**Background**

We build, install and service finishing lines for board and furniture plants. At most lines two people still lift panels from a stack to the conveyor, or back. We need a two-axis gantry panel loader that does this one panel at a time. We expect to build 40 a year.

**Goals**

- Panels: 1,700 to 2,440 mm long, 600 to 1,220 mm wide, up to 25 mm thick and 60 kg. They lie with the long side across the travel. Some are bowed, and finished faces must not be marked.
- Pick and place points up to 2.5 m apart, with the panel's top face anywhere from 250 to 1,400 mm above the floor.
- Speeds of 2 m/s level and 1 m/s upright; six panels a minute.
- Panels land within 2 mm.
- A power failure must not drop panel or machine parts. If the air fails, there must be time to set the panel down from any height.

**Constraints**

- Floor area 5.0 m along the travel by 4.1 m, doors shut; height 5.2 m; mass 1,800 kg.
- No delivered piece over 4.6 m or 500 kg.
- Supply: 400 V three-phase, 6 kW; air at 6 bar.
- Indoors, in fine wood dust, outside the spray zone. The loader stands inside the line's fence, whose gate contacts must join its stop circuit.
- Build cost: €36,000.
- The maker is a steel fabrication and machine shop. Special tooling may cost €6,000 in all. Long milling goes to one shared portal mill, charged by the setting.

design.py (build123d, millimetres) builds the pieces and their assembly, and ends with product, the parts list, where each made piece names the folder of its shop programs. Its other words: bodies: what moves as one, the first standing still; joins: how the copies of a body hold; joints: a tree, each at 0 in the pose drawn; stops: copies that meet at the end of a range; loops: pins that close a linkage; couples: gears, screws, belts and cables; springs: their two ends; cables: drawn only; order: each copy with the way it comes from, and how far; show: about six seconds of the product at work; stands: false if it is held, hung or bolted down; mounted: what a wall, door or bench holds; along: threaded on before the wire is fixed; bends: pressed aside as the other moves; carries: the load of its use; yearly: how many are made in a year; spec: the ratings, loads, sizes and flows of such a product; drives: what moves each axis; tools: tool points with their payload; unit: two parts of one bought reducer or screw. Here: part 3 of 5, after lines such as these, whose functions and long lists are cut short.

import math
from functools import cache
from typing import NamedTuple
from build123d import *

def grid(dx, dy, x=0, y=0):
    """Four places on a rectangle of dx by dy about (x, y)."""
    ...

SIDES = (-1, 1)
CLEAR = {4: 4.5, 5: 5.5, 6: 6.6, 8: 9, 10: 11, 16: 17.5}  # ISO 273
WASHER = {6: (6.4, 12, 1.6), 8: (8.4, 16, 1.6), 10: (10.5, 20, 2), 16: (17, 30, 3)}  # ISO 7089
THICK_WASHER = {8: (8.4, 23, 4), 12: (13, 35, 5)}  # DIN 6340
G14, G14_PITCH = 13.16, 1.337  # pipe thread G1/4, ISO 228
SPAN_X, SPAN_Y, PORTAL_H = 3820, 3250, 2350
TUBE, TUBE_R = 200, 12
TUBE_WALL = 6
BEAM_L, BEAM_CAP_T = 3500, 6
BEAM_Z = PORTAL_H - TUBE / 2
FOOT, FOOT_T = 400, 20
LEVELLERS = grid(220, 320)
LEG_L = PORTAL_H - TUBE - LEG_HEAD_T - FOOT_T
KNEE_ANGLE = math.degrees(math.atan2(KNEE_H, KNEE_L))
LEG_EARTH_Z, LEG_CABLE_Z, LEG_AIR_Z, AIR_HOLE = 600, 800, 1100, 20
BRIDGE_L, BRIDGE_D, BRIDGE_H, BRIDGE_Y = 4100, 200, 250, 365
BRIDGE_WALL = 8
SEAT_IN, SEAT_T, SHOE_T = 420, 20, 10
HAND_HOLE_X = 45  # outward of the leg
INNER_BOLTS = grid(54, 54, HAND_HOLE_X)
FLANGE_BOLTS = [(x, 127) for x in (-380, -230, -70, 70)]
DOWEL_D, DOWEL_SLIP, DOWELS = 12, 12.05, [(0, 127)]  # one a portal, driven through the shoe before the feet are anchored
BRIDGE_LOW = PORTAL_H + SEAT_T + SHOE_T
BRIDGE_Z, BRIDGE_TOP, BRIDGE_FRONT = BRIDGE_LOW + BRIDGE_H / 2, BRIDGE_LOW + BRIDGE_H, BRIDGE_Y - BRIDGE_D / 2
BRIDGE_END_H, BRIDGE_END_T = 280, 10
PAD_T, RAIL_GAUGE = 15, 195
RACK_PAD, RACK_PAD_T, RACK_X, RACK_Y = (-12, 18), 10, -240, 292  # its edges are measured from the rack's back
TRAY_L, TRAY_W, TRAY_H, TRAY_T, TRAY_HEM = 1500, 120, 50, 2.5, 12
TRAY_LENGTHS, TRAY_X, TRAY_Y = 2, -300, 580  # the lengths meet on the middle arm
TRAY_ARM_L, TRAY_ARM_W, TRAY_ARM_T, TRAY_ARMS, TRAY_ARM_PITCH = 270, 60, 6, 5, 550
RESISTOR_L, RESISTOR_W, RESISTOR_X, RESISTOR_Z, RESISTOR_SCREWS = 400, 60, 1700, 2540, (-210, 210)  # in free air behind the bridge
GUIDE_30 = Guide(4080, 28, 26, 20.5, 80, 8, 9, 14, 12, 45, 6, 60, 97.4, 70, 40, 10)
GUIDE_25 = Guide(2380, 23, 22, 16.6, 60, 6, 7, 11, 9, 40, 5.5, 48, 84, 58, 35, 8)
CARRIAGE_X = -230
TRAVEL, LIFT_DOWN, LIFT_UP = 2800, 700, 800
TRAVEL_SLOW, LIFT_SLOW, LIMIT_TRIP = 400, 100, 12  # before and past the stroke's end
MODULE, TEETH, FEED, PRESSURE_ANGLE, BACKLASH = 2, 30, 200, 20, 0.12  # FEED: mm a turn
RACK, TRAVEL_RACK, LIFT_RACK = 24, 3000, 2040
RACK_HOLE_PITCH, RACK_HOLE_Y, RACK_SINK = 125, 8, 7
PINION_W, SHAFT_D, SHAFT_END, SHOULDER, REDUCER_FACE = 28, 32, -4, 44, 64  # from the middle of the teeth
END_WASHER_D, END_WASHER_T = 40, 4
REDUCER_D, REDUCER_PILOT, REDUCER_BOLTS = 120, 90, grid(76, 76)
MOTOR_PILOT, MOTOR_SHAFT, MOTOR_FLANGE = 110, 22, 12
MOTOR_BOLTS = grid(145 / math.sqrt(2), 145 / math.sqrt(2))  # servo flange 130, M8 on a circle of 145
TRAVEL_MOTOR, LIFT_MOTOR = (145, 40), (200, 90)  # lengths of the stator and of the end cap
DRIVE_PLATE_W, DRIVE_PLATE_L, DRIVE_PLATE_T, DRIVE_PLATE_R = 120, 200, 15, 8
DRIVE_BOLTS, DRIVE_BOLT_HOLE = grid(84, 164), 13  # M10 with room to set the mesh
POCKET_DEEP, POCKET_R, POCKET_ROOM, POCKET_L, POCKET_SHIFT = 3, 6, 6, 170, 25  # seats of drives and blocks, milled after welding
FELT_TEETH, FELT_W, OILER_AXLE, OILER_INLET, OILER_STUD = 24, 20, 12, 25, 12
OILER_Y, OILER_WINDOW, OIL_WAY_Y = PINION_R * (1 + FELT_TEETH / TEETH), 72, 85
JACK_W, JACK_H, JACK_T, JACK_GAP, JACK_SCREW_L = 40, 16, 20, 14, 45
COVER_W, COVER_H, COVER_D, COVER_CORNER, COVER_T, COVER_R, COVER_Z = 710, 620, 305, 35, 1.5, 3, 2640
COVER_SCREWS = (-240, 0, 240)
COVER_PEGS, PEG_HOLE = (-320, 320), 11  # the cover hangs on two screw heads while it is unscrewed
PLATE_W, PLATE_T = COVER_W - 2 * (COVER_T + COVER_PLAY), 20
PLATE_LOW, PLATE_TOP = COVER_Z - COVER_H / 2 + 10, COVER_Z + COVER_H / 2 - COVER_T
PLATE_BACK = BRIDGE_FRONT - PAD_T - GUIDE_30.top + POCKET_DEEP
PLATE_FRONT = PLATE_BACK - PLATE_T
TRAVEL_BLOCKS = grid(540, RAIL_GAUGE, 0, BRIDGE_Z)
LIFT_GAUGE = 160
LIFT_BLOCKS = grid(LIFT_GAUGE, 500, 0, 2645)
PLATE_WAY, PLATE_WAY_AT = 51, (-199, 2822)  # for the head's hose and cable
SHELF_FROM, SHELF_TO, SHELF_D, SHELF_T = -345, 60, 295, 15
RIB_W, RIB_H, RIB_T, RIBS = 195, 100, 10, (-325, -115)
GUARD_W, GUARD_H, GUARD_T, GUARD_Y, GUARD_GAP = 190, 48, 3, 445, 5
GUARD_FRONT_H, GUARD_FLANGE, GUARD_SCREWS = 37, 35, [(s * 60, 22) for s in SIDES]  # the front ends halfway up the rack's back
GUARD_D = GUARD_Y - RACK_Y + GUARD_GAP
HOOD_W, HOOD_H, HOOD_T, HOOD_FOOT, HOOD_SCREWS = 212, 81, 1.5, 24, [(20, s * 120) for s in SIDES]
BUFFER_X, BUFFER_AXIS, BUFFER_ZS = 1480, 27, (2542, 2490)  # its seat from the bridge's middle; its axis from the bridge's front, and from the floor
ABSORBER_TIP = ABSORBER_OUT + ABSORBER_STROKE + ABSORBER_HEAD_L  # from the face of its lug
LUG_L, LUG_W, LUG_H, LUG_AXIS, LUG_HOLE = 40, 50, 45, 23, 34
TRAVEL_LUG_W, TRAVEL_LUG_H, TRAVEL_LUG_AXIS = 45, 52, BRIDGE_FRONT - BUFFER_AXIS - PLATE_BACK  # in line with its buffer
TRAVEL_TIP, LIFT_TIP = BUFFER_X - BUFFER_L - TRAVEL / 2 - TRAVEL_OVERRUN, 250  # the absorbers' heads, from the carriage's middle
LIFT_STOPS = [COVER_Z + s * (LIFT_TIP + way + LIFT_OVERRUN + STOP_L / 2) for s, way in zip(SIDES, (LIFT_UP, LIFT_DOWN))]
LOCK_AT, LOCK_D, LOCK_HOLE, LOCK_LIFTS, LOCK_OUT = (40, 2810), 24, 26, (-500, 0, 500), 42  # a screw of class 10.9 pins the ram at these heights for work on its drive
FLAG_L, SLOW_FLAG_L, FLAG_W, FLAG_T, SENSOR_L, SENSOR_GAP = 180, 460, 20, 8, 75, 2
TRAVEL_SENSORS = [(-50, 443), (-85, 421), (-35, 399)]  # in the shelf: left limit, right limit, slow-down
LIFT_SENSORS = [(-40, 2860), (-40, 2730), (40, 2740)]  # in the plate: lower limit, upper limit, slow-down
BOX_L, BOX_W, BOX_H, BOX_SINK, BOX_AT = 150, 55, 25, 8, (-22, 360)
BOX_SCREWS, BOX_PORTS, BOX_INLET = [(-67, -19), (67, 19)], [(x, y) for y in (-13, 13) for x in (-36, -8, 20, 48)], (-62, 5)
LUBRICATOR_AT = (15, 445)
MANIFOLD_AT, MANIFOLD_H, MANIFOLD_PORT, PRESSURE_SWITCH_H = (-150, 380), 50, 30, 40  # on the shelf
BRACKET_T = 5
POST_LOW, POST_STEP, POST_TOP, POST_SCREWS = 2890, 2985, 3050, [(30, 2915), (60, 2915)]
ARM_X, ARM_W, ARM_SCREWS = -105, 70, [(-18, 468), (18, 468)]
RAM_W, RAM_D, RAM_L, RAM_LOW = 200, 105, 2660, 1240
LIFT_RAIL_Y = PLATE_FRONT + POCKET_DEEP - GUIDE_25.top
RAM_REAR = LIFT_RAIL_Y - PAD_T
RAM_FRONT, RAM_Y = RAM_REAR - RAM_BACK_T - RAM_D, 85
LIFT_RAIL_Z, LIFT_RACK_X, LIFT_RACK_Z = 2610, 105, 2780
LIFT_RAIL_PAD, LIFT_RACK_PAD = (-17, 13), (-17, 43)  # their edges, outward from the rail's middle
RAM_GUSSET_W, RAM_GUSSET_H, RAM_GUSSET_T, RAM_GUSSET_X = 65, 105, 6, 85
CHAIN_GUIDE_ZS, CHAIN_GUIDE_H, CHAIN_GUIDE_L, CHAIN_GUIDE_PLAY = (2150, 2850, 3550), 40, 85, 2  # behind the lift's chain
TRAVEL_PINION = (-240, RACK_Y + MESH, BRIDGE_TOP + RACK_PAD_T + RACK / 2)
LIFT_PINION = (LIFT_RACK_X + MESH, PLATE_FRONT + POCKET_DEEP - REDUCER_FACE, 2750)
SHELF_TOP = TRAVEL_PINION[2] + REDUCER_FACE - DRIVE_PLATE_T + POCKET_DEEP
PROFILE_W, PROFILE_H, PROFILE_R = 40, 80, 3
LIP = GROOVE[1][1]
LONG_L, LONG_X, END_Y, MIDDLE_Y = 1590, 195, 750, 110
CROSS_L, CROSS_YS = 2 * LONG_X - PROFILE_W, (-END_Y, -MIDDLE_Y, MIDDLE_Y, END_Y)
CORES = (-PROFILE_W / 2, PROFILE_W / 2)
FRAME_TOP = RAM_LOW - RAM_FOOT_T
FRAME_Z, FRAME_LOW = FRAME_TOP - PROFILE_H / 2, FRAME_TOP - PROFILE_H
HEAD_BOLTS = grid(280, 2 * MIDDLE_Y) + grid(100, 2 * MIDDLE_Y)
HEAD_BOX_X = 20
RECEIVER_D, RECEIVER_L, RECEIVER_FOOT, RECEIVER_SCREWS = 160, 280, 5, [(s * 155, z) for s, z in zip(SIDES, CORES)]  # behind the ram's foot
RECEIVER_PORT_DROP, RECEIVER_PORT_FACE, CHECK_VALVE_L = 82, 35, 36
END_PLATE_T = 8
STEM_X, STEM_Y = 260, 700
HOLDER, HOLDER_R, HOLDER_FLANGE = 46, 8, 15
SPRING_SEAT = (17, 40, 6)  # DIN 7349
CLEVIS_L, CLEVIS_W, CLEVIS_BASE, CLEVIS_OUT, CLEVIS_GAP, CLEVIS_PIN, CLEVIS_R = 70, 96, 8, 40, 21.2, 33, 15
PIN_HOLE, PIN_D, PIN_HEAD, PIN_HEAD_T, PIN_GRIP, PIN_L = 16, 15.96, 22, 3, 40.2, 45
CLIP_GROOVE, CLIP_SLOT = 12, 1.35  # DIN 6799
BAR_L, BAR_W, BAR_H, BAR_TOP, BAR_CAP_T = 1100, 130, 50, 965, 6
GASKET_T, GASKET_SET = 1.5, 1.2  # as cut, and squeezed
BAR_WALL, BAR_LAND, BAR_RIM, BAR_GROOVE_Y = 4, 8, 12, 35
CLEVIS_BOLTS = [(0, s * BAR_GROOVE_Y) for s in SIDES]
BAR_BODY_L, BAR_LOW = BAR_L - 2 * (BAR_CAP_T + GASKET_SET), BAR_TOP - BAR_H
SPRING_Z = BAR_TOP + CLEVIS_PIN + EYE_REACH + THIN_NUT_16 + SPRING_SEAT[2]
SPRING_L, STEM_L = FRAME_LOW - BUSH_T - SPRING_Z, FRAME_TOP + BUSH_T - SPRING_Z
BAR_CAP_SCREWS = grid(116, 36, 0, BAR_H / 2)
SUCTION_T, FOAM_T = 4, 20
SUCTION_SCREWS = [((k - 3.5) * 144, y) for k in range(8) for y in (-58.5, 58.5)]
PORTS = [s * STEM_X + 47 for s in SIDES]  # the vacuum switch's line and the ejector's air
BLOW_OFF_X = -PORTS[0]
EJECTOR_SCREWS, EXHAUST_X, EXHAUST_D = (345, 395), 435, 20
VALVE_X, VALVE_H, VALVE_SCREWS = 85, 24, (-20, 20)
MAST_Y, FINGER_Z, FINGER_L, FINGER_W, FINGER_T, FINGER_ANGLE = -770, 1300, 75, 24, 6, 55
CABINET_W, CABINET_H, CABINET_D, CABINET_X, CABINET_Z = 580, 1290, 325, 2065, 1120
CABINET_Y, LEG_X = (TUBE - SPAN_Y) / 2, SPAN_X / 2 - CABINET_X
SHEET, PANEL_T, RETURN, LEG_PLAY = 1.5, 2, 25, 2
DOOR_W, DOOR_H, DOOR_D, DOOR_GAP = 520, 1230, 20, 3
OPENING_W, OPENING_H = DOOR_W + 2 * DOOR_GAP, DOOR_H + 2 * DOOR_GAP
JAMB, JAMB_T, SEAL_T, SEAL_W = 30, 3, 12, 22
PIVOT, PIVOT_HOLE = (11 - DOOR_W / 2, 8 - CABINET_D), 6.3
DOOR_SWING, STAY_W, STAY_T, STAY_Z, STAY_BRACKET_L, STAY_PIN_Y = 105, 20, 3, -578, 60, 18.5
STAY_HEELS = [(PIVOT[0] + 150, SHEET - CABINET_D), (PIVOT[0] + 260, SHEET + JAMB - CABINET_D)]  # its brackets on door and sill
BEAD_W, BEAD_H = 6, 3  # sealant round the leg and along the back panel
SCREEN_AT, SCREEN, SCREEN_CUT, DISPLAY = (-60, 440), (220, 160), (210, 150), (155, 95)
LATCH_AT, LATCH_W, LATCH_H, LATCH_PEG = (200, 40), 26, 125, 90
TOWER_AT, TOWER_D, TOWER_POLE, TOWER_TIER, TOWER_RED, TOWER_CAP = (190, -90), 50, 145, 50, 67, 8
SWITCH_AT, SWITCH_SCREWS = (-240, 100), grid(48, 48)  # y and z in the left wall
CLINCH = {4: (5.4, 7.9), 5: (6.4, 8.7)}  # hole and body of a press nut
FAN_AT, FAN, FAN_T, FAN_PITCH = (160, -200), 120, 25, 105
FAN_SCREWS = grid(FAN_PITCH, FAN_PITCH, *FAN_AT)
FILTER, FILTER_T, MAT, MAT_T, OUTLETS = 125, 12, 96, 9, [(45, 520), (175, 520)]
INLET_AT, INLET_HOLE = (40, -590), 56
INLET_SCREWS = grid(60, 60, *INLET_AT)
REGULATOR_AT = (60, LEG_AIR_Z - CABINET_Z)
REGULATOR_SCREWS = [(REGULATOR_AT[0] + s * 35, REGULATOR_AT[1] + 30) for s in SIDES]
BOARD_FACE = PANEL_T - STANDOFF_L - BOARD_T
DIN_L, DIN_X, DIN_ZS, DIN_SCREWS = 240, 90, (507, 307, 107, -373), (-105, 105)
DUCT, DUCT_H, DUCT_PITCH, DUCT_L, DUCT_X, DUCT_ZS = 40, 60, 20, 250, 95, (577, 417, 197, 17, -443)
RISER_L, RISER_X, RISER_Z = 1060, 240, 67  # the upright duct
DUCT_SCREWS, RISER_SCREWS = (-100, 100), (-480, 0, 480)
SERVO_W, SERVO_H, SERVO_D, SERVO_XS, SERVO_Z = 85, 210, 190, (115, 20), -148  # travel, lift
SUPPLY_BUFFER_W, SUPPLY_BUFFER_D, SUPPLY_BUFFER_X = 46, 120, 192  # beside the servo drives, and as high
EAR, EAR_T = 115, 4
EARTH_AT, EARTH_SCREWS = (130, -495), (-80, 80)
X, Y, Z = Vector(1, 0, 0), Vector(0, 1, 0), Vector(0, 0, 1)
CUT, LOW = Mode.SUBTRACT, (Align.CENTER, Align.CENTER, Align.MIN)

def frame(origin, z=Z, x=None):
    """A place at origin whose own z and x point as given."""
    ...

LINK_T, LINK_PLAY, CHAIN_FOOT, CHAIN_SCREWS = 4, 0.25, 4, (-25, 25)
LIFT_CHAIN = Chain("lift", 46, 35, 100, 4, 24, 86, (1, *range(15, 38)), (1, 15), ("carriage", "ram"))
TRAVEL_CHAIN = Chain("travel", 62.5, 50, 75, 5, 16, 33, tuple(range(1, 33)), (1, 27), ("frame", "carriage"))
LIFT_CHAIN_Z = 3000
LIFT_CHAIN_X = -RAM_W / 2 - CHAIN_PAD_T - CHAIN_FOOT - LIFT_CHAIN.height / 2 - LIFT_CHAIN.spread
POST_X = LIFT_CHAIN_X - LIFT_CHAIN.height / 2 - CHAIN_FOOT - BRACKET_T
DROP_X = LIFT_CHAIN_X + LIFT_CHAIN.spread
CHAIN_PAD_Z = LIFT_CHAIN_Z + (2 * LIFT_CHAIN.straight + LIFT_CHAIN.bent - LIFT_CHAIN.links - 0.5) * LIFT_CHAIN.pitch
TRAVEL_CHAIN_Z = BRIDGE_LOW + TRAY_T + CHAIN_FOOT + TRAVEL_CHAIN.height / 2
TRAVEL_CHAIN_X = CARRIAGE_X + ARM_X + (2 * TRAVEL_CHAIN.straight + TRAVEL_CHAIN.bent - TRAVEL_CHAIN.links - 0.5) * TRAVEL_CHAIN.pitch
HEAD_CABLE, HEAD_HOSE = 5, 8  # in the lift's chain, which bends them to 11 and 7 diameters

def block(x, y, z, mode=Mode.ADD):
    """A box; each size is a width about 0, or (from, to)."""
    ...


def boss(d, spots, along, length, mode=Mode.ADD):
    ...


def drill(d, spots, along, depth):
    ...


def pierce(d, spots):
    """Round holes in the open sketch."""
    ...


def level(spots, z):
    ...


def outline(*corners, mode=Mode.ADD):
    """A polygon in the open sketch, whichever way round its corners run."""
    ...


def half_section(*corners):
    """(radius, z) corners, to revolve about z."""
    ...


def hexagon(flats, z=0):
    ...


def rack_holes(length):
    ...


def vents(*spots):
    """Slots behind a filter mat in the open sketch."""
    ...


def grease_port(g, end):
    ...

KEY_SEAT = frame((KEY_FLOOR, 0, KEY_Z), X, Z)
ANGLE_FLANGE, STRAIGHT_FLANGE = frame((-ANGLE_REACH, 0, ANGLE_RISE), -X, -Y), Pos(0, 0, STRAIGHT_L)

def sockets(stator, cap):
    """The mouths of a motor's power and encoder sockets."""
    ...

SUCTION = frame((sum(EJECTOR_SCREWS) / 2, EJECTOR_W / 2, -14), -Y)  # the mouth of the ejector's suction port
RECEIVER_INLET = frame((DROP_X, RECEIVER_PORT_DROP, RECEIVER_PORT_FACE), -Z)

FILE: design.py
@cache
def make_check_valve():
    with BuildPart() as valve:
        boss(G14, [(0, 0, 0)], -Z, 7)
        extrude(hexagon(17), 12)
        boss(15, [(0, 0, 0)], Z, CHECK_VALVE_L)
        drill(HEAD_HOSE + 0.2, [(0, 0, CHECK_VALVE_L)], -Z, 18)
        Hole(2.5)  # its poppet stays undrawn
    return valve.part


@cache
def make_vacuum_switch():
    with BuildPart() as switch:
        with BuildSketch():
            RectangleRounded(32, 34, 5)
        extrude(amount=30)
        block(24, (-2, 11), (29.5, 30), CUT)  # display
        boss(6, [(0, 0, 0)], -Z, 7)
        drill(8.2, [(-6, -17, 15)], Y, 10)
        drill(4.2, [(6, -17, 15)], Y, 10)
    return switch.part


@cache
def make_bar_sensor():
    with BuildPart() as sensor:
        boss(12, [(0, 0, 0)], -Z, 12)
        extrude(hexagon(17), 8)
        drill(4.2, [(0, 0, 4)], -X, 10)
    return sensor.part


# Bought: cabinet. Panel parts have the panel's face at z = 0


@cache
def make_touch_panel():
    with BuildPart() as panel:
        with BuildSketch():
            RectangleRounded(*SCREEN, 6)
        extrude(amount=6)
        chamfer(panel.edges().group_by(Axis.Z)[-1], 1.5)
        block(*DISPLAY, (4, 6), CUT)
        with BuildSketch():
            RectangleRounded(SCREEN_CUT[0] - 0.6, SCREEN_CUT[1] - 0.6, 2)
        extrude(amount=-32)
        drill(5.2, [(0, -50, -32)], Z, 6)
    return panel.part


@cache
def make_touch_glass():
    with BuildPart() as glass:
        block(*DISPLAY, (4, 5.5))
    return glass.part


@cache
def make_touch_clamp():
    with BuildPart() as clamp:
        with BuildSketch(Plane.XY.offset(-SHEET)):
            RectangleRounded(*SCREEN, 6)
            RectangleRounded(SCREEN_CUT[0] - 0.6, SCREEN_CUT[1] - 0.6, 2, mode=CUT)
        extrude(amount=-8)
    return clamp.part


@cache
def make_button_barrel():
    with BuildPart() as barrel:
        revolve(half_section((0, -14), (11, -14), (11, 0), (14.75, 0), (14.75, 9), (13, 11), (11.3, 11), (11.3, 5), (0, 5)), Axis.Z)
    return barrel.part


@cache
def make_button_cap():
    with BuildPart() as cap:
        boss(22.5, [(0, 0, 5)], Z, 10)
        fillet(cap.edges().group_by(Axis.Z)[-1], 1.5)
    return cap.part


@cache
def make_stop_head():
    with BuildPart() as head:
        boss(44, [(0, 0, 20)], Z, 19)
        fillet(head.edges().group_by(Axis.Z)[-1], 9)
        boss(22.5, [(0, 0, 5)], Z, 15)
    return head.part


@cache
def make_ring_nut():
    with BuildPart() as nut:
        with BuildSketch():
            Circle(14.5)
            with PolarLocations(14.5, 8):
                Circle(1.2, mode=CUT)
            Circle(11, mode=CUT)
        extrude(amount=-5)
    return nut.part


@cache
def make_contact_blocks():
    with BuildPart() as blocks:
        block(30, 40, (-24, -14))
        for x in (-9.8, 0.2):
            block((x, x + 9.6), 38, (-50, -24))
        drill(5.2, level(grid(10, 26), -50), Z, 5)
    return blocks.part


@cache
def make_latch_body():
    with BuildPart() as latch:
        with BuildSketch():
            with Locations((0, -LATCH_PEG / 2)):
                RectangleRounded(LATCH_W, LATCH_H, 8)
        extrude(amount=3)
        boss(22, [(0, 0, 0)], -Z, 24)
        boss(12, [(0, -LATCH_PEG, 0)], -Z, 6)
        Hole(5.05)
    return latch.part


@cache
def make_latch_handle():
    with BuildPart() as handle:
        with BuildSketch(Plane.XY.offset(3.1)):
            with Locations((0, -LATCH_PEG / 2)):
                RectangleRounded(LATCH_W - 8, LATCH_H - 10, 6)
        extrude(amount=6)
        chamfer(handle.edges().group_by(Axis.Z)[-1], 1.5)
        boss(10, [(0, 0, 3.1)], -Z, 3.1 + SHEET + JAMB)
        boss(16, [(0, 0, -24.1)], -Z, 3)
        block(7, 7, (-SHEET - JAMB - 8, 0))
    return handle.part


@cache
def make_latch_cam():
    with BuildPart() as cam:
        with BuildSketch(Plane.XY.offset(-SHEET - JAMB - 5)) as plan:
            with Locations((20, 0)):
                SlotOverall(72, 32)
        extrude(amount=-2)
        extrude(plan.sketch, 5, taper=65)  # the ramp draws the door onto its seal
        block(7, 7, (-SHEET - JAMB - 7, 0), CUT)
    return cam.part


@cache
def make_tower_base():
    r = TOWER_D / 2
    with BuildPart() as base:
        revolve(half_section((5, -10), (11, -10), (11, 0), (r + 2, 0), (r + 2, 6), (10, 22), (10, TOWER_POLE - 32), (r, TOWER_POLE - 20), (r, TOWER_POLE), (0, TOWER_POLE),
                             (0, 0), (5, 0)), Axis.Z)
    return base.part


@cache
def make_tower_lamp(height=TOWER_TIER):
    with BuildPart() as lamp:
        boss(TOWER_D, [(0, 0, 0)], Z, height)
        chamfer(lamp.edges().filter_by(GeomType.CIRCLE), 1.5)
    return lamp.part


@cache
def make_main_switch():
    with BuildPart() as switch:
        block(58, 58, (-SHEET - 50, -SHEET))
        drill(4, level(SWITCH_SCREWS, -SHEET), -Z, 12)
        drill(8, [(0, 0, 0)], -Z, 12)
        for s in SIDES:
            drill(10.2, [(0, s * 29, -36)], Y * -s, 6)
    return switch.part


@cache
def make_main_switch_knob():
    with BuildPart() as knob:
        with BuildSketch():
            RectangleRounded(64, 64, 4)
            pierce(CLEAR[4], SWITCH_SCREWS)
        extrude(amount=4)
        boss(38, [(0, 0, 4)], Z, 6)
        block(10, 44, (4, 26))
        boss(8, [(0, 0, 0)], -Z, 12)
    return knob.part


@cache
def make_fan():
    with BuildPart() as fan:
        with BuildSketch():
            RectangleRounded(FAN, FAN, 6)
            pierce(FAN - 5, [(0, 0)])
            pierce(4, [(x - FAN_AT[0], y - FAN_AT[1]) for x, y in FAN_SCREWS])
            Circle(22)
        extrude(amount=FAN_T)
        block(FAN - 2, 5, (0, 3))
        block(5, FAN - 2, (0, 3))
        with PolarLocations(38, 7), Locations(Pos(0, 0, 14) * Rot(35, 0, 0)):
            Box(36, 26, 1.5)
    return fan.part


@cache
def make_filter_grille():
    with BuildPart() as grille:
        with BuildSketch():
            RectangleRounded(FILTER, FILTER, 6)
            pierce(CLEAR[4], grid(FAN_PITCH, FAN_PITCH))
            vents((0, 0))
        extrude(amount=FILTER_T)
        block(MAT, MAT, (0, MAT_T), CUT)
    return grille.part


@cache
def make_filter_mat():
    with BuildPart() as mat:
        block(MAT, MAT, (0, MAT_T))
    return mat.part


@cache
def make_leg_seal():
    with BuildPart() as bead:
        with BuildSketch():
            with Locations((0, PANEL_T)):
                Rectangle(CABINET_W, BEAD_W, align=(Align.CENTER, Align.MAX))
            with Locations((LEG_X, PANEL_T)):
                Rectangle(TUBE + 2 * BEAD_W, TUBE + BEAD_W + PANEL_T, align=(Align.CENTER, Align.MAX))
            with Locations((LEG_X, -TUBE / 2)):
                RectangleRounded(TUBE, TUBE, TUBE_R, mode=CUT)
        extrude(amount=BEAD_H)
    return bead.part


@cache
def make_mains_inlet():
    with BuildPart() as inlet:
        with BuildSketch():
            RectangleRounded(76, 76, 6)
            pierce(CLEAR[5], [(x - INLET_AT[0], z - INLET_AT[1]) for x, z in INLET_SCREWS])
        extrude(amount=4)
        boss(68, [(0, 0, 4)], Z, 48)
        drill(63, [(0, 0, 8)], Z, 44)  # IEC 60309, 32 A
        with PolarLocations(15, 4):
            Cylinder(3, 46, align=LOW)
        boss(INLET_HOLE - 1, [(0, 0, 0)], -Z, 26)
        drill(10.2, [(0, 0, -26)], Z, 6)
    return inlet.part


@cache
def make_fence_gland():
    """Its dust plug stays in until the cable is drawn through."""
    with BuildPart() as gland:
        boss(20, [(0, 0, 0)], -Z, 10)
        extrude(hexagon(24), 6)
        boss(22, [(0, 0, 0)], Z, 22)
        drill(11, [(0, 0, 22)], -Z, 8)
    return gland.part


@cache
def make_air_regulator():
    with BuildPart() as unit:
        with BuildSketch():
            with Locations((0, 15)):
                RectangleRounded(86, 50, 4)
            pierce(CLEAR[5], [(x - REGULATOR_AT[0], z - REGULATOR_AT[1]) for x, z in REGULATOR_SCREWS])
        extrude(amount=4)
        block(52, 44, (4, 96))
        boss(44, [(0, -22, 70)], -Y, 95)  # filter bowl
        boss(36, [(0, 22, 70)], Y, 55)  # knob
        boss(40, [(0, 0, 96)], Z, 16)  # gauge
        block((-80, -26), 44, (48, 92))  # shut-off and dump valve
        boss(28, [(-60, 22, 70)], Y, 25)  # its knob, which takes a padlock
        boss(16, [(-60, -22, 70)], -Y, 30)  # its silencer
        for s, x in zip(SIDES, (-80, 26)):
            drill(12.2, [(x, 0, 70)], X * -s, 12)
    return unit.part


@cache
def make_din_rail():
    half = [(13.5, 0), (13.5, 6.5), (17.5, 6.5), (17.5, 7.5), (12.5, 7.5), (12.5, 1)]  # EN 60715, 35 x 7.5
    with BuildPart() as rail:
        with BuildSketch(Plane.YZ):
            outline(*half, *[(-y, z) for y, z in half[::-1]])
        extrude(amount=DIN_L / 2, both=True)
        drill(CLEAR[5], [(x, 0, 0) for x in DIN_SCREWS], Z, 1)
    return rail.part


def duct(length, screws, first):
    """A slotted wiring duct; first is the place of its first slot."""
    with BuildPart() as trough:
        block(length, DUCT, (0, DUCT_H))
        block(length, DUCT - 4, (2, DUCT_H), CUT)
        with Locations(*[(x, 0, 6) for x in range(first, length // 2 - 9, DUCT_PITCH)]):
            Box(12, DUCT, DUCT_H, align=LOW, mode=CUT)
        drill(CLEAR[5], [(x, 0, 0) for x in screws], Z, 2)
    return trough.part


def duct_lid(length):
    with BuildPart() as lid:
        block(length, DUCT, (DUCT_H, DUCT_H + 1.5))
        block(length, DUCT - 4, (DUCT_H - 3, DUCT_H))
        block(length, DUCT - 7, (DUCT_H - 3, DUCT_H), CUT)
    return lid.part


@cache
def make_duct():
    return duct(DUCT_L, DUCT_SCREWS, -105)


@cache
def make_duct_lid():
    return duct_lid(DUCT_L)


@cache
def make_riser():
    return duct(RISER_L, RISER_SCREWS, -510)


@cache
def make_riser_lid():
    return duct_lid(RISER_L)


class Gear(NamedTuple):
    """A unit that clips on a DIN rail."""

    row: int
    xs: tuple
    width: float
    height: float
    depth: float
    poles: int
    grams: float
    finish: str
    sold_as: str


SWITCHGEAR = {
    "Main breaker": Gear(0, (10,), 54, 80, 75, 3, 360, "white plastic", "circuit breaker 3-pole C25, 400 V"),
    "Drive breaker": Gear(0, (70, 130), 54, 80, 75, 3, 360, "white plastic", "circuit breaker 3-pole C16, 400 V"),
    "Control breaker": Gear(0, (180,), 36, 80, 75, 2, 240, "white plastic", "circuit breaker 2-pole C4, 400 V"),
    "Power supply": Gear(1, (0,), 50, 125, 115, 3, 600, "blue paint", "DIN rail power supply, two-phase 400 V to 24 V 5 A 120 W"),
    "PLC": Gear(1, (100,), 130, 90, 85, 14, 480, "dark grey plastic", "PLC 24 V with fieldbus, 16 inputs, 16 outputs"),
    "Safety relay": Gear(1, (189,), 42, 100, 115, 4, 260, "yellow plastic", "safety relay 24 V, two channels, with delayed contacts"),
    "Mains filter": Gear(2, (10,), 70, 110, 90, 4, 900, "aluminium", "mains filter 3 x 400 V 25 A"),
    "Contactor": Gear(2, (80, 140), 45, 80, 90, 4, 370, "grey plastic", "contactor 3-pole 400 V 25 A, coil 24 V"),
    "Brake relay": Gear(2, (190,), 16, 80, 70, 2, 70, "orange plastic", "force-guided relay 24 V 6 A with socket, two make contacts and a feedback contact"),
    "Terminal row": Gear(3, (90,), 200, 50, 48, 32, 300, "grey plastic", "terminal blocks 2.5 mm2, row of 32"),
}


@cache
def make_switchgear(name):
    g = SWITCHGEAR[name]
    pole = g.width / g.poles
    poles = [(k + 0.5) * pole - g.width / 2 for k in range(g.poles)]
    hook = [(17.6, 2), (17, 6.4), (17.6, 6.4), (17.6, 7.5)]
    with BuildPart() as unit:
        with BuildSketch(Plane.YZ):
            half = [(g.height / 2, 2), (g.height / 2, g.depth - 14), (g.height / 4, g.depth - 14), (g.height / 4, g.depth)]
            outline(*half, *[(-y, z) for y, z in half[::-1]])
            outline(*hook, *[(-y, z) for y, z in hook[::-1]], mode=CUT)
        extrude(amount=g.width / 2, both=True)
        drill(min(0.6 * pole, 7), [(x, s * 0.38 * g.height, g.depth - 14) for x in poles for s in SIDES], -Z, 4)  # terminal screws
        if "breaker" in name:
            block(g.width - 8, (2, 10), (g.depth, g.depth + 9))  # toggle
    return unit.part


def ears(width, reach, m):
    """The back of a unit that two screws hold."""
    with BuildSketch() as back:
        RectangleRounded(width, 2 * reach + 16, 3)
        pierce(CLEAR[m], [(0, s * reach) for s in SIDES])
    return back.sketch


@cache
def make_servo_drive():
    with BuildPart() as drive:
        extrude(ears(SERVO_W, EAR, 5), EAR_T)
        block(SERVO_W, SERVO_H, (EAR_T, SERVO_D))
        with Locations(*[(SERVO_W / 2, 0, z) for z in range(14, 60, 9)]):
            Box(24, SERVO_H, 5, mode=CUT)  # heat sink
        for y, h in ((75, 20), (25, 44), (-50, 70)):
            block(46, (y - h / 2, y + h / 2), (SERVO_D - 3, SERVO_D), CUT)  # display and sockets
    return drive.part


@cache
def make_supply_buffer():
    with BuildPart() as buffer:
        extrude(ears(SUPPLY_BUFFER_W, EAR, 5), EAR_T)
        block(SUPPLY_BUFFER_W, SERVO_H, (EAR_T, SUPPLY_BUFFER_D))
    return buffer.part


@cache
def make_braking_resistor():
    with BuildPart() as resistor:
        extrude(ears(RESISTOR_W, RESISTOR_SCREWS[1], 6), EAR_T)
        block(RESISTOR_W, RESISTOR_L, (EAR_T, RESISTOR_W))
        with Locations(*[(x, 0, RESISTOR_W) for x in range(-20, 21, 10)]):
            Box(5, RESISTOR_L, 16, mode=CUT)  # cooling ribs
    return resistor.part


@cache
def make_earth_bar():
    with BuildPart() as bar:
        block(176, 14, (0, EAR_T))
        block(140, 14, (EAR_T, 22))
        drill(CLEAR[5], [(x, 0, 0) for x in EARTH_SCREWS], Z, EAR_T)
        drill(5.2, [(x, -7, 14) for x in range(-60, 61, 20)], Y, 14)
    return bar.part


@cache
def make_earth_stud():
    with BuildPart() as stud:
        revolve(half_section((0, 0), (3, 0), (3, 15.4), (2.4, 16), (0, 16)), Axis.Z)
    return stud.part


@cache
def make_earth_lug():
    with BuildPart() as lug:
        boss(12, [(0, 0, 0)], Z, 1)
        block(5, (0, 12), (0, 1))
        boss(7, [(0, 9, 3.5)], Y, 12)
        drill(4.2, [(0, 13, 3.5)], Y, 8)
        drill(6.4, [(0, 0, 0)], Z, 1)
    return lug.part


# Bought: fasteners. On bridge, carriage, ram and head, screws without a lock nut go in with thread-locking compound

FLATS = {5: 8, 6: 10, 8: 13, 10: 16, 12: 18, 16: 24, 20: 24, 24: 36}  # 20: the gland's thin nut


def shank(d, length):
    return (0, -length), (d / 2 - 0.5, -length), (d / 2, 0.5 - length)


@cache
def make_cap_screw(d, length):
    r, key = {4: (3.5, 3), 5: (4.25, 4), 6: (5, 5), 8: (6.5, 6), 10: (8, 8), 16: (12, 14)}[d]
    with BuildPart() as screw:
        revolve(half_section(*shank(d, length), (d / 2, 0), (r, 0), (r, 0.9 * d), (0.9 * r, d), (0, d)), Axis.Z)
        extrude(hexagon(key, d), -0.55 * d, mode=CUT)
    return screw.part


@cache
def make_button_screw(d, length):
    r, key = {4: (3.8, 2.5), 5: (4.75, 3), 6: (5.25, 4), 10: (8.75, 6)}[d]
    h = 0.55 * d
    with BuildPart() as screw:
        revolve(half_section(*shank(d, length), (d / 2, 0), (r, 0), (r, 0.15 * h), (0.9 * r, 0.4 * h), (0.45 * r, h), (0, h)), Axis.Z)
        extrude(hexagon(key, h), -0.6 * h, mode=CUT)
    return screw.part


@cache
def make_countersunk_screw(d, length):
    with BuildPart() as screw:
        revolve(half_section(*shank(d, length), (d / 2, -0.62 * d), (1.12 * d, 0), (0, 0)), Axis.Z)
        extrude(hexagon(0.625 * d), -0.44 * d, mode=CUT)
    return screw.part


@cache
def make_set_screw(d, length):
    with BuildPart() as screw:
        revolve(half_section(*shank(d, length), (d / 2, 0), (0, 0)), Axis.Z)
        extrude(hexagon(d / 2), -7.8, mode=CUT)
    return screw.part


@cache
def make_threaded_rod(d, length):
    with BuildPart() as stud:
        revolve(half_section(*shank(d, length), (d / 2, 0), (0, 0)), Axis.Z)
    return stud.part


@cache
def make_door_pivot():
    with BuildPart() as screw:
        revolve(half_section(*shank(5, 9.5), (2.5, 0), (3, 0), (3, 10), (5, 10), (5, 14.5), (0, 14.5)), Axis.Z)
        extrude(hexagon(3, 14.5), -2.4, mode=CUT)
    return screw.part


@cache
def make_nut(d, height, collar=0):
    r = FLATS[d] / 2
    with BuildPart() as nut:
        extrude(hexagon(2 * r), height)
        revolve(half_section((0, 0), (r - 0.05, 0), (1.2 * r, 0.16 * r), (1.2 * r, height - 0.16 * r), (r - 0.05, height), (0, height)), Axis.Z, mode=Mode.INTERSECT)
        if collar:
            revolve(half_section((0, height), (0.94 * r, height), (0.8 * r, height + collar), (0, height + collar)), Axis.Z)
        Hole(d / 2)
    return nut.part


@cache
def make_hexagon_bolt(d, length, head):
    with BuildPart() as bolt:
        add(make_nut(d, head))
        revolve(half_section(*shank(d, length), (d / 2, head), (0, head)), Axis.Z)
    return bolt.part


@cache
def make_washer(bore, d, t):
    with BuildPart() as washer:
        boss(d, [(0, 0, 0)], Z, t)
        Hole(bore / 2)
    return washer.part


@cache
def make_dowel():
    with BuildPart() as dowel:
        boss(DOWEL_D, [(0, 0, 0)], Z, 30)
        chamfer(dowel.edges().filter_by(GeomType.CIRCLE), 1.2)
    return dowel.part


@cache
def make_clinch_nut(d=5):
    neck, body = (size / 2 for size in CLINCH[d])
    with BuildPart() as nut:
        revolve(half_section((d / 2, -0.9), (neck, -0.9), (neck, 0), (body, 0), (body, 2), (d / 2, 2)), Axis.Z)
    return nut.part


@cache
def make_slot_nut(d):
    half = [(3.9, 1.2), (3.9, 0), (6.75, 0), (6.75, -4), (4.35, -6.4)]
    with BuildPart() as nut:
        with BuildSketch(Plane.YZ.offset(-8)):
            outline(*half, *[(-y, z) for y, z in half[::-1]])
        extrude(amount=22)
        with Locations((11.65, 0, -5.95)):
            Sphere(1.75)
        Hole(d / 2)
    return nut.part


@cache
def make_e_clip():
    with BuildPart() as clip:
        with BuildSketch():
            Circle(11.5)
            Circle(CLIP_GROOVE / 2, mode=CUT)
            Rectangle(12, 10.2, align=(Align.MIN, Align.CENTER), mode=CUT)
        extrude(amount=1.3)
    return clip.part


# Places


def on(places, spots=((0, 0),), z=0, over=False):
    """The spots on each of the places, at height z; over turns them upside down."""
    return [place * Pos(x, y, z) * Rot(0, 180 * over, 0) for place in places for x, y in spots]


def row(xs, y=0):
    return [(x, y) for x in xs]


def butted(count, length):
    return row((k - (count - 1) / 2) * length for k in range(count))


AT = {}


def bolted(name, m, places, washers=WASHER):
    AT[f"{name} washer"], AT[f"{name} screw"] = places, on(places, z=washers[m][2])


def squeezed(faces):
    """Places for gaskets, which are drawn as cut, evenly into both of their neighbours."""
    return on(faces, z=(GASKET_SET - GASKET_T) / 2)


# Portals
AT["Foot plate"] = FEET = [Pos(x, y, 0) for x, y in grid(SPAN_X, SPAN_Y)]
AT["Foot gusset"] = [foot * Rot(0, 0, a) * frame((TUBE / 2, 0, FOOT_T), -Y) for foot in FEET for a in range(0, 360, 90)]
AT["Levelling screw"] = on(FEET, LEVELLERS, FOOT_T)
AT["Leg"], AT["Cabinet leg"] = on(FEET[:2] + FEET[3:], z=FOOT_T), on(FEET[2:3], z=FOOT_T)
AT["Leg head"] = [frame((i * SPAN_X / 2, j * SPAN_Y / 2, FOOT_T + LEG_L), Z, Y * -j) for i in SIDES for j in SIDES]
SEATS = [frame((s * SPAN_X / 2, BRIDGE_Y, PORTAL_H), Z, X * -s) for s in SIDES]
AT["Knee"] = [place * Pos(TUBE / 2, 0, 0) * Rot(0, -KNEE_ANGLE, 0) for place in AT["Leg head"] + SEATS]
AT["Side beam"] = BEAMS = [Pos(s * SPAN_X / 2, 0, BEAM_Z) for s in SIDES]
AT["Beam cap"] = [beam * frame((0, s * BEAM_L / 2, 0), Y * s) for beam in BEAMS for s in SIDES]
WAY_OUT = frame((-TUBE / 2, TRAY_Y, 0), -X)
AT["Beam plug"] = [*on(BEAMS, [(0, -SPAN_Y / 2)], TUBE / 2), BEAMS[0] * WAY_OUT]
AT["Cable grommet"], AT["Cable entry"] = [BEAMS[1] * WAY_OUT], [FEET[2] * frame((TUBE / 2, 0, LEG_CABLE_Z), X)]
AT["Beam grommet"] = on(BEAMS[1:], [(0, -SPAN_Y / 2)], TUBE_WALL - TUBE / 2)
AT["Bridge seat"], AT["Bridge shoe"] = ([frame((s * SPAN_X / 2, BRIDGE_Y, z), Z * s, X * s) for s in SIDES] for z in (PORTAL_H + SEAT_T / 2, BRIDGE_LOW - SHOE_T / 2))


def on_seats(spots, z):
    return [Pos(s * (SPAN_X / 2 + x), BRIDGE_Y + y, z) for s in SIDES for x, y in spots]


AT["Dowel"] = on_seats(DOWELS, PORTAL_H)
bolted("Bridge", 16, on_seats(INNER_BOLTS, BRIDGE_LOW + BRIDGE_WALL))
bolted("Shoe", 16, on_seats(FLANGE_BOLTS, BRIDGE_LOW))

# Bridge
AT["Bridge tube"] = [Pos(0, BRIDGE_Y, BRIDGE_Z)]
AT["Bridge end"] = [frame((s * BRIDGE_L / 2, BRIDGE_Y, BRIDGE_LOW + BRIDGE_END_H / 2), X * s) for s in SIDES]
AT["Left bridge plug"], AT["Right bridge plug"] = ([place] for place in on_seats([(HAND_HOLE_X, 0)], BRIDGE_TOP))
AT["Travel rail"] = [frame((0, BRIDGE_FRONT - PAD_T, BRIDGE_Z + s * RAIL_GAUGE / 2), -Y, X * s) for s in SIDES]
AT["Rail pad"] = on(AT["Travel rail"], z=-PAD_T)
AT["Travel rail screw"] = on(AT["Travel rail"], row(GUIDE_30.holes), GUIDE_30.height - GUIDE_30.sink)
AT["Travel rack"] = [Pos(RACK_X, RACK_Y, BRIDGE_TOP + RACK_PAD_T)]
AT["Rack pad"] = on(AT["Travel rack"], z=-RACK_PAD_T)
AT["Travel rack screw"] = on(AT["Travel rack"], rack_holes(TRAVEL_RACK), RACK - RACK_SINK)
TRAY = Pos(TRAY_X, TRAY_Y, BRIDGE_LOW)
AT["Chain tray"] = on([TRAY], butted(TRAY_LENGTHS, TRAY_L))
AT["Tray arm"] = on([TRAY * Pos(0, (TRAY_W - TRAY_ARM_L) / 2, 0)], butted(TRAY_ARMS, TRAY_ARM_PITCH), -TRAY_ARM_T)
AT["Braking resistor"] = [frame((RESISTOR_X, BRIDGE_Y + BRIDGE_D / 2, RESISTOR_Z), Y, Z)]
AT["Resistor screw"] = on(AT["Braking resistor"], [(0, y) for y in RESISTOR_SCREWS], EAR_T)

# Carriage
CARRIAGE = Pos(CARRIAGE_X, 0, 0)
PLATE, SHELF = CARRIAGE * frame((0, PLATE_BACK, 0), -Y), CARRIAGE * Pos(0, 0, SHELF_TOP)
AT["Carriage plate"] = on([PLATE], [(0, COVER_Z)])
AT["Shelf"] = on([SHELF], [(0, PLATE_BACK)], -SHELF_T)

AT["Shelf rib"] = [SHELF * frame((x, PLATE_BACK, 0), X) for x in RIBS]
AT["Pinion guard"] = on([SHELF], [(TRAVEL_PINION[0], GUARD_Y)], -SHELF_T)
AT["Guard front"] = [AT["Pinion guard"][0] * frame((0, -GUARD_D, -GUARD_FRONT_H / 2), -Y)]
AT["Guard screw"] = on(AT["Pinion guard"], GUARD_SCREWS, SHELF_T)
AT["Pinion hood"] = on([PLATE], [LIFT_PINION[::2]], PLATE_T)
AT["Hood screw"] = on(AT["Pinion hood"], HOOD_SCREWS, HOOD_T)
AT["Plate grommet"] = on([PLATE], [PLATE_WAY_AT], over=True)
AT["Travel block"] = on([PLATE], TRAVEL_BLOCKS, POCKET_DEEP - GUIDE_30.top)
bolted("Travel block", 8, on(AT["Travel block"], grid(GUIDE_30.bolts, GUIDE_30.bolts), GUIDE_30.top + PLATE_T - POCKET_DEEP), THICK_WASHER)
AT["Lift block"] = [CARRIAGE * frame((x, LIFT_RAIL_Y, z), Y, Z) for x, z in LIFT_BLOCKS]
bolted("Lift block", 6, on(AT["Lift block"], grid(GUIDE_25.bolts, GUIDE_25.bolts), GUIDE_25.top + PLATE_T - POCKET_DEEP))
AT["Grease nipple"] = [*[place * grease_port(GUIDE_30, math.copysign(1, x)) for place, (x, _) in zip(AT["Travel block"], TRAVEL_BLOCKS)],  # a gun reaches all with the cover on
                       *[place * grease_port(GUIDE_25, math.copysign(1, z - COVER_Z)) for place, (_, z) in zip(AT["Lift block"], LIFT_BLOCKS)]]
AT["Lock screw"], AT["Lock screw nut"] = on([PLATE], [LOCK_AT], -LOCK_OUT, over=True), on([PLATE], [LOCK_AT], over=True)
AT["Proximity switch"] = [*on([CARRIAGE], TRAVEL_SENSORS, BRIDGE_TOP + FLAG_T + SENSOR_GAP),
                          *on([PLATE], LIFT_SENSORS, PLATE_BACK - RAM_REAR - FLAG_T - SENSOR_GAP, over=True)]
AT["Switch nut"] = [*on([SHELF], TRAVEL_SENSORS), *on([PLATE], LIFT_SENSORS, over=True)]
AT["Chain arm"] = on([SHELF], [(ARM_X, PLATE_BACK + SHELF_D)])
AT["Chain post"] = [CARRIAGE * Pos(POST_X, PLATE_BACK, POST_LOW)]
AT["Bracket screw"] = [*on([SHELF * Pos(ARM_X, 0, 0)], ARM_SCREWS, BRACKET_T), *on([PLATE * Pos(POST_X, 0, 0)], POST_SCREWS, -BRACKET_T, over=True)]
AT["Lubricator"] = on([SHELF], [LUBRICATOR_AT])
AT["Air manifold"], AT["Pressure switch"] = on([SHELF], [MANIFOLD_AT]), on([SHELF], [MANIFOLD_AT], MANIFOLD_H)
AT["Cover"] = [CARRIAGE * Pos(0, PLATE_BACK, COVER_Z)]
AT["Cover lid"] = [*on(AT["Cover"], z=-COVER_H / 2), *on(AT["Cover"], z=COVER_H / 2 - COVER_T)]
AT["Cover screw"] = [AT["Cover"][0] * frame((s * COVER_W / 2, -PLATE_T / 2, z), X * s) for s in SIDES for z in COVER_SCREWS]
AT["Cover peg"] = on([CARRIAGE], row(COVER_PEGS, PLATE_BACK - PLATE_T / 2), PLATE_TOP)

# Drives, first the travel's and then the lift's; each pinion is turned so that a tooth stands in a gap of its rack
DEGREES_A_MM, TRAVEL_RATIO, LIFT_RATIO = 360 / FEED, 5, 10
DRIVES = [CARRIAGE * frame(TRAVEL_PINION), CARRIAGE * frame(LIFT_PINION, Y, -X)]
ROLLED = [RACK_X - CARRIAGE_X - TRAVEL_PINION[0] - FEED / 4, LIFT_RACK_Z - LIFT_PINION[2]]
AT["Pinion"] = [drive * Rot(0, 0, mm * DEGREES_A_MM) for drive, mm in zip(DRIVES, ROLLED)]
AT["Pinion key"] = [pinion * KEY_SEAT for pinion in AT["Pinion"]]
AT["Pinion washer"] = on(AT["Pinion"], z=SHAFT_END - 0.5, over=True)
AT["Pinion screw"] = on(AT["Pinion washer"], z=END_WASHER_T)
AT["Drive plate"] = on(DRIVES, z=REDUCER_FACE - DRIVE_PLATE_T)
AT["Reducer screw"] = on(AT["Drive plate"], REDUCER_BOLTS, over=True)
bolted("Drive", 10, [*on(AT["Drive plate"][:1], DRIVE_BOLTS, DRIVE_PLATE_T), *on(AT["Drive plate"][1:], DRIVE_BOLTS, over=True)])
AT["Jack block"] = [AT["Drive plate"][0] * frame((0, DRIVE_PLATE_L / 2 + JACK_GAP, POCKET_DEEP + JACK_H / 2), Y),
                    AT["Drive plate"][1] * frame((-DRIVE_PLATE_W / 2 - JACK_GAP, 0, DRIVE_PLATE_T - POCKET_DEEP - JACK_H / 2), -X)]
AT["Jack nut"], AT["Jack screw"] = on(AT["Jack block"], z=JACK_T), on(AT["Jack block"], z=JACK_SCREW_L - JACK_GAP)
AT["Oiler"] = on(DRIVES, [(0, OILER_Y)])
AT["Oiler felt"] = [axle * Rot(0, 0, 270 + (180 - (mm * DEGREES_A_MM - 90) * TEETH) / FELT_TEETH) for axle, mm in zip(AT["Oiler"], ROLLED)]
MOTORS = [DRIVES[0] * ANGLE_FLANGE, DRIVES[1] * STRAIGHT_FLANGE]
for axis, drive, pinion, motor in zip(("Travel", "Lift"), DRIVES, AT["Pinion"], MOTORS):
    AT[f"{axis} reducer"], AT[f"{axis} reducer shaft"] = [drive], [pinion]
    AT[f"{axis} reducer hub"] = AT[f"{axis} motor"] = AT[f"{axis} rotor"] = [motor]
AT["Motor screw"] = on(MOTORS, MOTOR_BOLTS, MOTOR_FLANGE)
AT["Power plug"], AT["Encoder plug"] = ([MOTORS[0] * frame(a, Y, -X), MOTORS[1] * frame(b, Y, X)] for a, b in zip(sockets(*TRAVEL_MOTOR), sockets(*LIFT_MOTOR)))

# Ram
HEAD = CARRIAGE * Pos(0, RAM_Y, 0)
AT["Ram channel"] = [CARRIAGE * Pos(0, RAM_FRONT, RAM_LOW)]
AT["Ram back"] = [CARRIAGE * frame((0, RAM_REAR, RAM_LOW), -Y)]
AT["Ram cap"], AT["Ram foot"] = on(AT["Ram channel"], z=RAM_L), on([HEAD], z=FRAME_TOP)
AT["Foot grommet"] = on(AT["Ram foot"], row([DROP_X]), over=True)
AT["Ram gusset"] = [CARRIAGE * frame((i * RAM_GUSSET_X, y, RAM_LOW), X * j, Y * j) for j, y in zip(SIDES, (RAM_FRONT, RAM_REAR)) for i in SIDES]
AT["Chain pad"] = [HEAD * frame((-RAM_W / 2, 0, CHAIN_PAD_Z), -X)]
AT["Lift rail pad"], AT["Lift rack pad"] = ([CARRIAGE * frame((s * LIFT_GAUGE / 2, RAM_REAR, LIFT_RAIL_Z), Y, Z * s)] for s in SIDES)
AT["Chain guide"] = [HEAD * Pos(-LIFT_GAUGE / 2 - LIFT_RAIL_PAD[1], LIFT_CHAIN.width / 2 + CHAIN_GUIDE_PLAY, z) for z in CHAIN_GUIDE_ZS]
AT["Lift rail"] = on(AT["Lift rail pad"] + AT["Lift rack pad"], z=PAD_T)
AT["Lift rail screw"] = on(AT["Lift rail"], row(GUIDE_25.holes), GUIDE_25.height - GUIDE_25.sink)
AT["Lift rack"] = [CARRIAGE * frame((LIFT_RACK_X, RAM_REAR + POCKET_DEEP, LIFT_RACK_Z), -Y, -Z)]
AT["Lift rack screw"] = on(AT["Lift rack"], rack_holes(LIFT_RACK), RACK - RACK_SINK)

# Stops, shock absorbers and flags, first the travel's and then the lift's
AT["Buffer holder"] = [frame((s * BUFFER_X, BRIDGE_FRONT - BUFFER_AXIS, z), X * s, -Y) for s, z in zip(SIDES, BUFFER_ZS)]
AT["Travel buffer"] = on(AT["Buffer holder"], over=True)
AT["Stop block"] = [CARRIAGE * frame((0, RAM_REAR, z), Y, Z) for z in LIFT_STOPS]
AT["Travel lug"] = [CARRIAGE * frame((s * (TRAVEL_TIP - ABSORBER_TIP), PLATE_BACK + TRAVEL_LUG_AXIS, z), X * s, Z * -s) for s, z in zip(SIDES, BUFFER_ZS)]
AT["Absorber lug"] = [CARRIAGE * frame((0, PLATE_FRONT - LUG_AXIS, COVER_Z + s * (LIFT_TIP - ABSORBER_TIP)), Z * s, X * -s) for s in SIDES]
AT["Shock absorber"] = AT["Absorber rod"] = AT["Travel lug"] + AT["Absorber lug"]
AT["Lock ring"] = AT["Shock absorber"] + on(AT["Shock absorber"], z=-LUG_L, over=True)
LIFT_ENDS = ((1, LIFT_DOWN), (-1, LIFT_UP))
AT["Switch flag"] = [
    *[Pos(x + s * (TRAVEL / 2 + LIMIT_TRIP + FLAG_L / 2), y, BRIDGE_TOP) for s, (x, y) in zip(SIDES, TRAVEL_SENSORS)],
    *[CARRIAGE * frame((x, RAM_REAR, z + s * (way + trip + FLAG_L / 2)), Y, Z)
      for trip, sensors in ((LIMIT_TRIP, LIFT_SENSORS[:2]), (-LIFT_SLOW, 2 * LIFT_SENSORS[2:])) for (s, way), (x, z) in zip(LIFT_ENDS, sensors)]]
AT["Slow flag"] = [Pos(x + s * (TRAVEL / 2 - TRAVEL_SLOW + SLOW_FLAG_L / 2), y, BRIDGE_TOP) for s in SIDES for x, y in TRAVEL_SENSORS[2:]]

# Cable chains
LINKS = {TRAVEL_CHAIN: TRAVEL_CHAIN.places(frame((TRAVEL_CHAIN_X, TRAY_Y, TRAVEL_CHAIN_Z), -Z, -X)),
         LIFT_CHAIN: LIFT_CHAIN.places(HEAD * frame((LIFT_CHAIN_X, 0, LIFT_CHAIN_Z), -X, Z))}
for chain, links in LINKS.items():
    AT[f"{chain.name.title()} chain link"], AT[f"{chain.name.title()} chain end"] = links[1:-1], [links[0], links[-1]]


def on_chain_foot(chain, link, out, over=False):
    return on([LINKS[chain][link]], [(chain.pitch / 2, y) for y in CHAIN_SCREWS], chain.height / 2 + out, over)


AT["Chain screw"] = [*on_chain_foot(TRAVEL_CHAIN, 0, 0, True), *on_chain_foot(LIFT_CHAIN, -1, 0, True)]
AT["Long chain screw"] = [*on_chain_foot(TRAVEL_CHAIN, -1, CHAIN_FOOT + BRACKET_T), *on_chain_foot(LIFT_CHAIN, 0, CHAIN_FOOT + BRACKET_T)]
AT["Chain nut"] = [*on_chain_foot(TRAVEL_CHAIN, 0, CHAIN_FOOT + TRAY_T), *on_chain_foot(TRAVEL_CHAIN, -1, 0, True), *on_chain_foot(LIFT_CHAIN, 0, 0, True)]

# Head frame
CORNERS, STEMS = [(i, j) for j in SIDES for i in SIDES], [(i * STEM_X, j * STEM_Y) for j in SIDES for i in SIDES]
FRAME_SIDE = LONG_X + PROFILE_W / 2
AT["Long member"] = [HEAD * frame((s * LONG_X, 0, FRAME_Z), Z, Y) for s in SIDES]
AT["Cross member"] = on([HEAD], [(0, y) for y in CROSS_YS], FRAME_Z)
AT["Stem holder"] = [HEAD * frame((i * STEM_X, j * STEM_Y, FRAME_Z), Z * i * j, X * i) for i, j in CORNERS]
AT["Stem bush"] = [*on([HEAD], STEMS, FRAME_TOP), *on([HEAD], STEMS, FRAME_LOW, over=True)]
AT["Corner screw"] = [HEAD * frame((i * (FRAME_SIDE + HOLDER_FLANGE), j * END_Y, FRAME_Z + z), X * i) for i, j in CORNERS for z in CORES]
bolted("Frame", 8, [HEAD * frame((i * FRAME_SIDE, j * MIDDLE_Y, FRAME_Z + z), X * i) for i, j in CORNERS for z in CORES], THICK_WASHER)
AT["Member end"] = [HEAD * frame((i * LONG_X, j * LONG_L / 2, FRAME_Z), Y * j) for i, j in CORNERS]
AT["Member end screw"] = on(AT["Member end"], [(0, y) for y in CORES], END_PLATE_T)
AT["Vacuum switch"] = on(AT["Member end"][:2], z=END_PLATE_T)
bolted("Head", 8, on([HEAD], HEAD_BOLTS, RAM_LOW))
MAST, MAST_L, MAST_DEEP = [HEAD * frame((-LONG_X, MAST_Y, 0), Z, Y)], 120, 11
AT["Head slot nut"] = [*on([HEAD], HEAD_BOLTS, FRAME_TOP - LIP), *on(MAST, z=FRAME_TOP - LIP)]
AT["Mast"], AT["Mast sleeve"], AT["Mast washer"] = (on(MAST, z=z) for z in (FRAME_TOP - MAST_DEEP + MAST_L, FRAME_TOP, FINGER_Z + FINGER_T))
AT["Mast nut"] = on(AT["Mast washer"], z=WASHER[8][2])
AT["Sensor finger"] = [HEAD * Pos(-LONG_X, MAST_Y, FINGER_Z) * Rot(0, 0, FINGER_ANGLE)]
AT["Bar sensor"], AT["Sensor nut"] = on(AT["Sensor finger"], row([FINGER_L]), FINGER_T), on(AT["Sensor finger"], row([FINGER_L]), over=True)
AT["Air valve"] = AT["Valve coil"] = [HEAD * frame((s * VALVE_X, -MIDDLE_Y - PROFILE_W / 2, FRAME_Z + CORES[1]), -Y, X * s) for s in SIDES]
AT["Valve screw"], AT["Valve slot nut"] = (on(AT["Air valve"], row(VALVE_SCREWS), z) for z in (VALVE_H, -LIP))
AT["Air receiver"] = [HEAD * frame((0, MIDDLE_Y + PROFILE_W / 2, FRAME_Z), Y)]
AT["Receiver screw"], AT["Receiver slot nut"] = (on(AT["Air receiver"], RECEIVER_SCREWS, z) for z in (RECEIVER_FOOT, -LIP))
AT["Check valve"] = [AT["Air receiver"][0] * RECEIVER_INLET]
AT["Signal box"], AT["Signal hub"] = [SHELF * Pos(*BOX_AT, 0)], [HEAD * frame((HEAD_BOX_X, 0, FRAME_TOP), -Z)]
AT["Box screw"] = on(AT["Signal box"] + AT["Signal hub"], BOX_SCREWS, BOX_H - BOX_SINK)
AT["Carriage plug"], AT["Head plug"] = on(AT["Signal box"], [BOX_INLET, *BOX_PORTS], BOX_H), on(AT["Signal hub"], [BOX_INLET, *BOX_PORTS[3:]], BOX_H)

# Bars, first the front one
AT["Gripper bar"] = BARS = on([HEAD], [(0, s * STEM_Y) for s in SIDES], BAR_LOW)
BAR_ENDS = [bar * frame((s * BAR_BODY_L / 2, 0, 0), X * s, Y * s) for bar in BARS for s in SIDES]
AT["Cap gasket"], AT["Bar cap"] = squeezed(BAR_ENDS), on(BAR_ENDS, z=GASKET_SET)
AT["Bar cap screw"] = on(AT["Bar cap"], BAR_CAP_SCREWS, BAR_CAP_T)
AT["Plate gasket"], AT["Suction plate"] = squeezed(on(BARS, over=True)), on(BARS, z=-GASKET_SET, over=True)
AT["Suction plate screw"], AT["Foam pad"] = on(AT["Suction plate"], SUCTION_SCREWS, SUCTION_T), on(AT["Suction plate"], z=SUCTION_T)
AT["Ejector"], AT["Ejector screw"] = on(BARS, z=BAR_H - BAR_LAND - GASKET_SET), on(BARS, row(EJECTOR_SCREWS), BAR_H)
AT["Ejector gasket"] = squeezed(AT["Ejector"])
AT["Ejector screen"] = AT["Ejector flap"] = [ejector * SUCTION for ejector in AT["Ejector"]]
AT["Bar fitting"], AT["Blow-off fitting"] = on(BARS, row(PORTS), BAR_H), on(BARS, row([BLOW_OFF_X]), BAR_H)
AT["Clevis"] = on([HEAD], STEMS, BAR_TOP)
bolted("Clevis", 8, on(AT["Clevis"], CLEVIS_BOLTS, CLEVIS_BASE))
AT["Clevis slot nut"] = on(AT["Clevis"], CLEVIS_BOLTS, -LIP)
AT["Clevis pin"] = [clevis * frame((0, -CLEVIS_OUT / 2, CLEVIS_PIN), Y, -Z) for clevis in AT["Clevis"]]
AT["E-clip"] = on(AT["Clevis pin"], z=PIN_GRIP)
AT["Rod end"] = AT["Rod end ball"] = on(AT["Clevis"], z=CLEVIS_PIN, over=True)
AT["Stem"] = AT["Stem spring"] = on([HEAD], STEMS, SPRING_Z)
AT["Spring seat"] = on(AT["Stem"], over=True)
AT["Stem lock nut"] = on(AT["Spring seat"], z=SPRING_SEAT[2])
AT["Stem washer"] = on(AT["Stem"], z=STEM_L)
AT["Stem nut"] = on(AT["Stem washer"], z=THICK_WASHER[12][2])

# Cabinet
CABINET = Pos(CABINET_X, CABINET_Y, CABINET_Z)
FRONT, BACK, BOARD = ([CABINET * frame((0, y, 0), -Y)] for y in (-CABINET_D, PANEL_T, BOARD_FACE))
AT["Cabinet shell"], AT["Back panel"] = [CABINET], BACK
AT["Cabinet roof"], AT["Cabinet floor"] = on([CABINET], z=CABINET_H / 2 - PANEL_T), on([CABINET], z=-CABINET_H / 2)
AT["Door jamb"], AT["Door sill"] = ([CABINET * Rot(0, a + turn, 0) * frame((-size / 2 - JAMB_T, SHEET + JAMB - CABINET_D, 0), -Z) for turn in (0, 180)]
                                    for a, size in ((0, OPENING_W), (90, OPENING_H)))
AT["Door seal"] = on(FRONT, z=JAMB_T - JAMB - SHEET)
AT["Door"] = [CABINET * Pos(0, -CABINET_D, 0)]
AT["Door pivot"] = [CABINET * frame((*PIVOT, s * OPENING_H / 2), Z * -s) for s in SIDES]
AT["Door washer"] = AT["Door pivot"][:1]  # the door rests on it, and has its end float on the upper pivot
AT["Pivot nut"] = on(AT["Door pivot"], z=-JAMB_T, over=True)
AT["Stay bracket"] = [CABINET * frame((*heel, STAY_Z), X, -Z) for heel in STAY_HEELS]
AT["Stay pin"] = on([CABINET * Pos(0, STAY_PIN_Y, 0)], STAY_HEELS, STAY_Z)
AT["Stay washer"], AT["Stay nut"] = AT["Stay pin"] + on(AT["Stay pin"], z=DOOR_GAP + STAY_T), on(AT["Stay pin"], z=-JAMB_T, over=True)
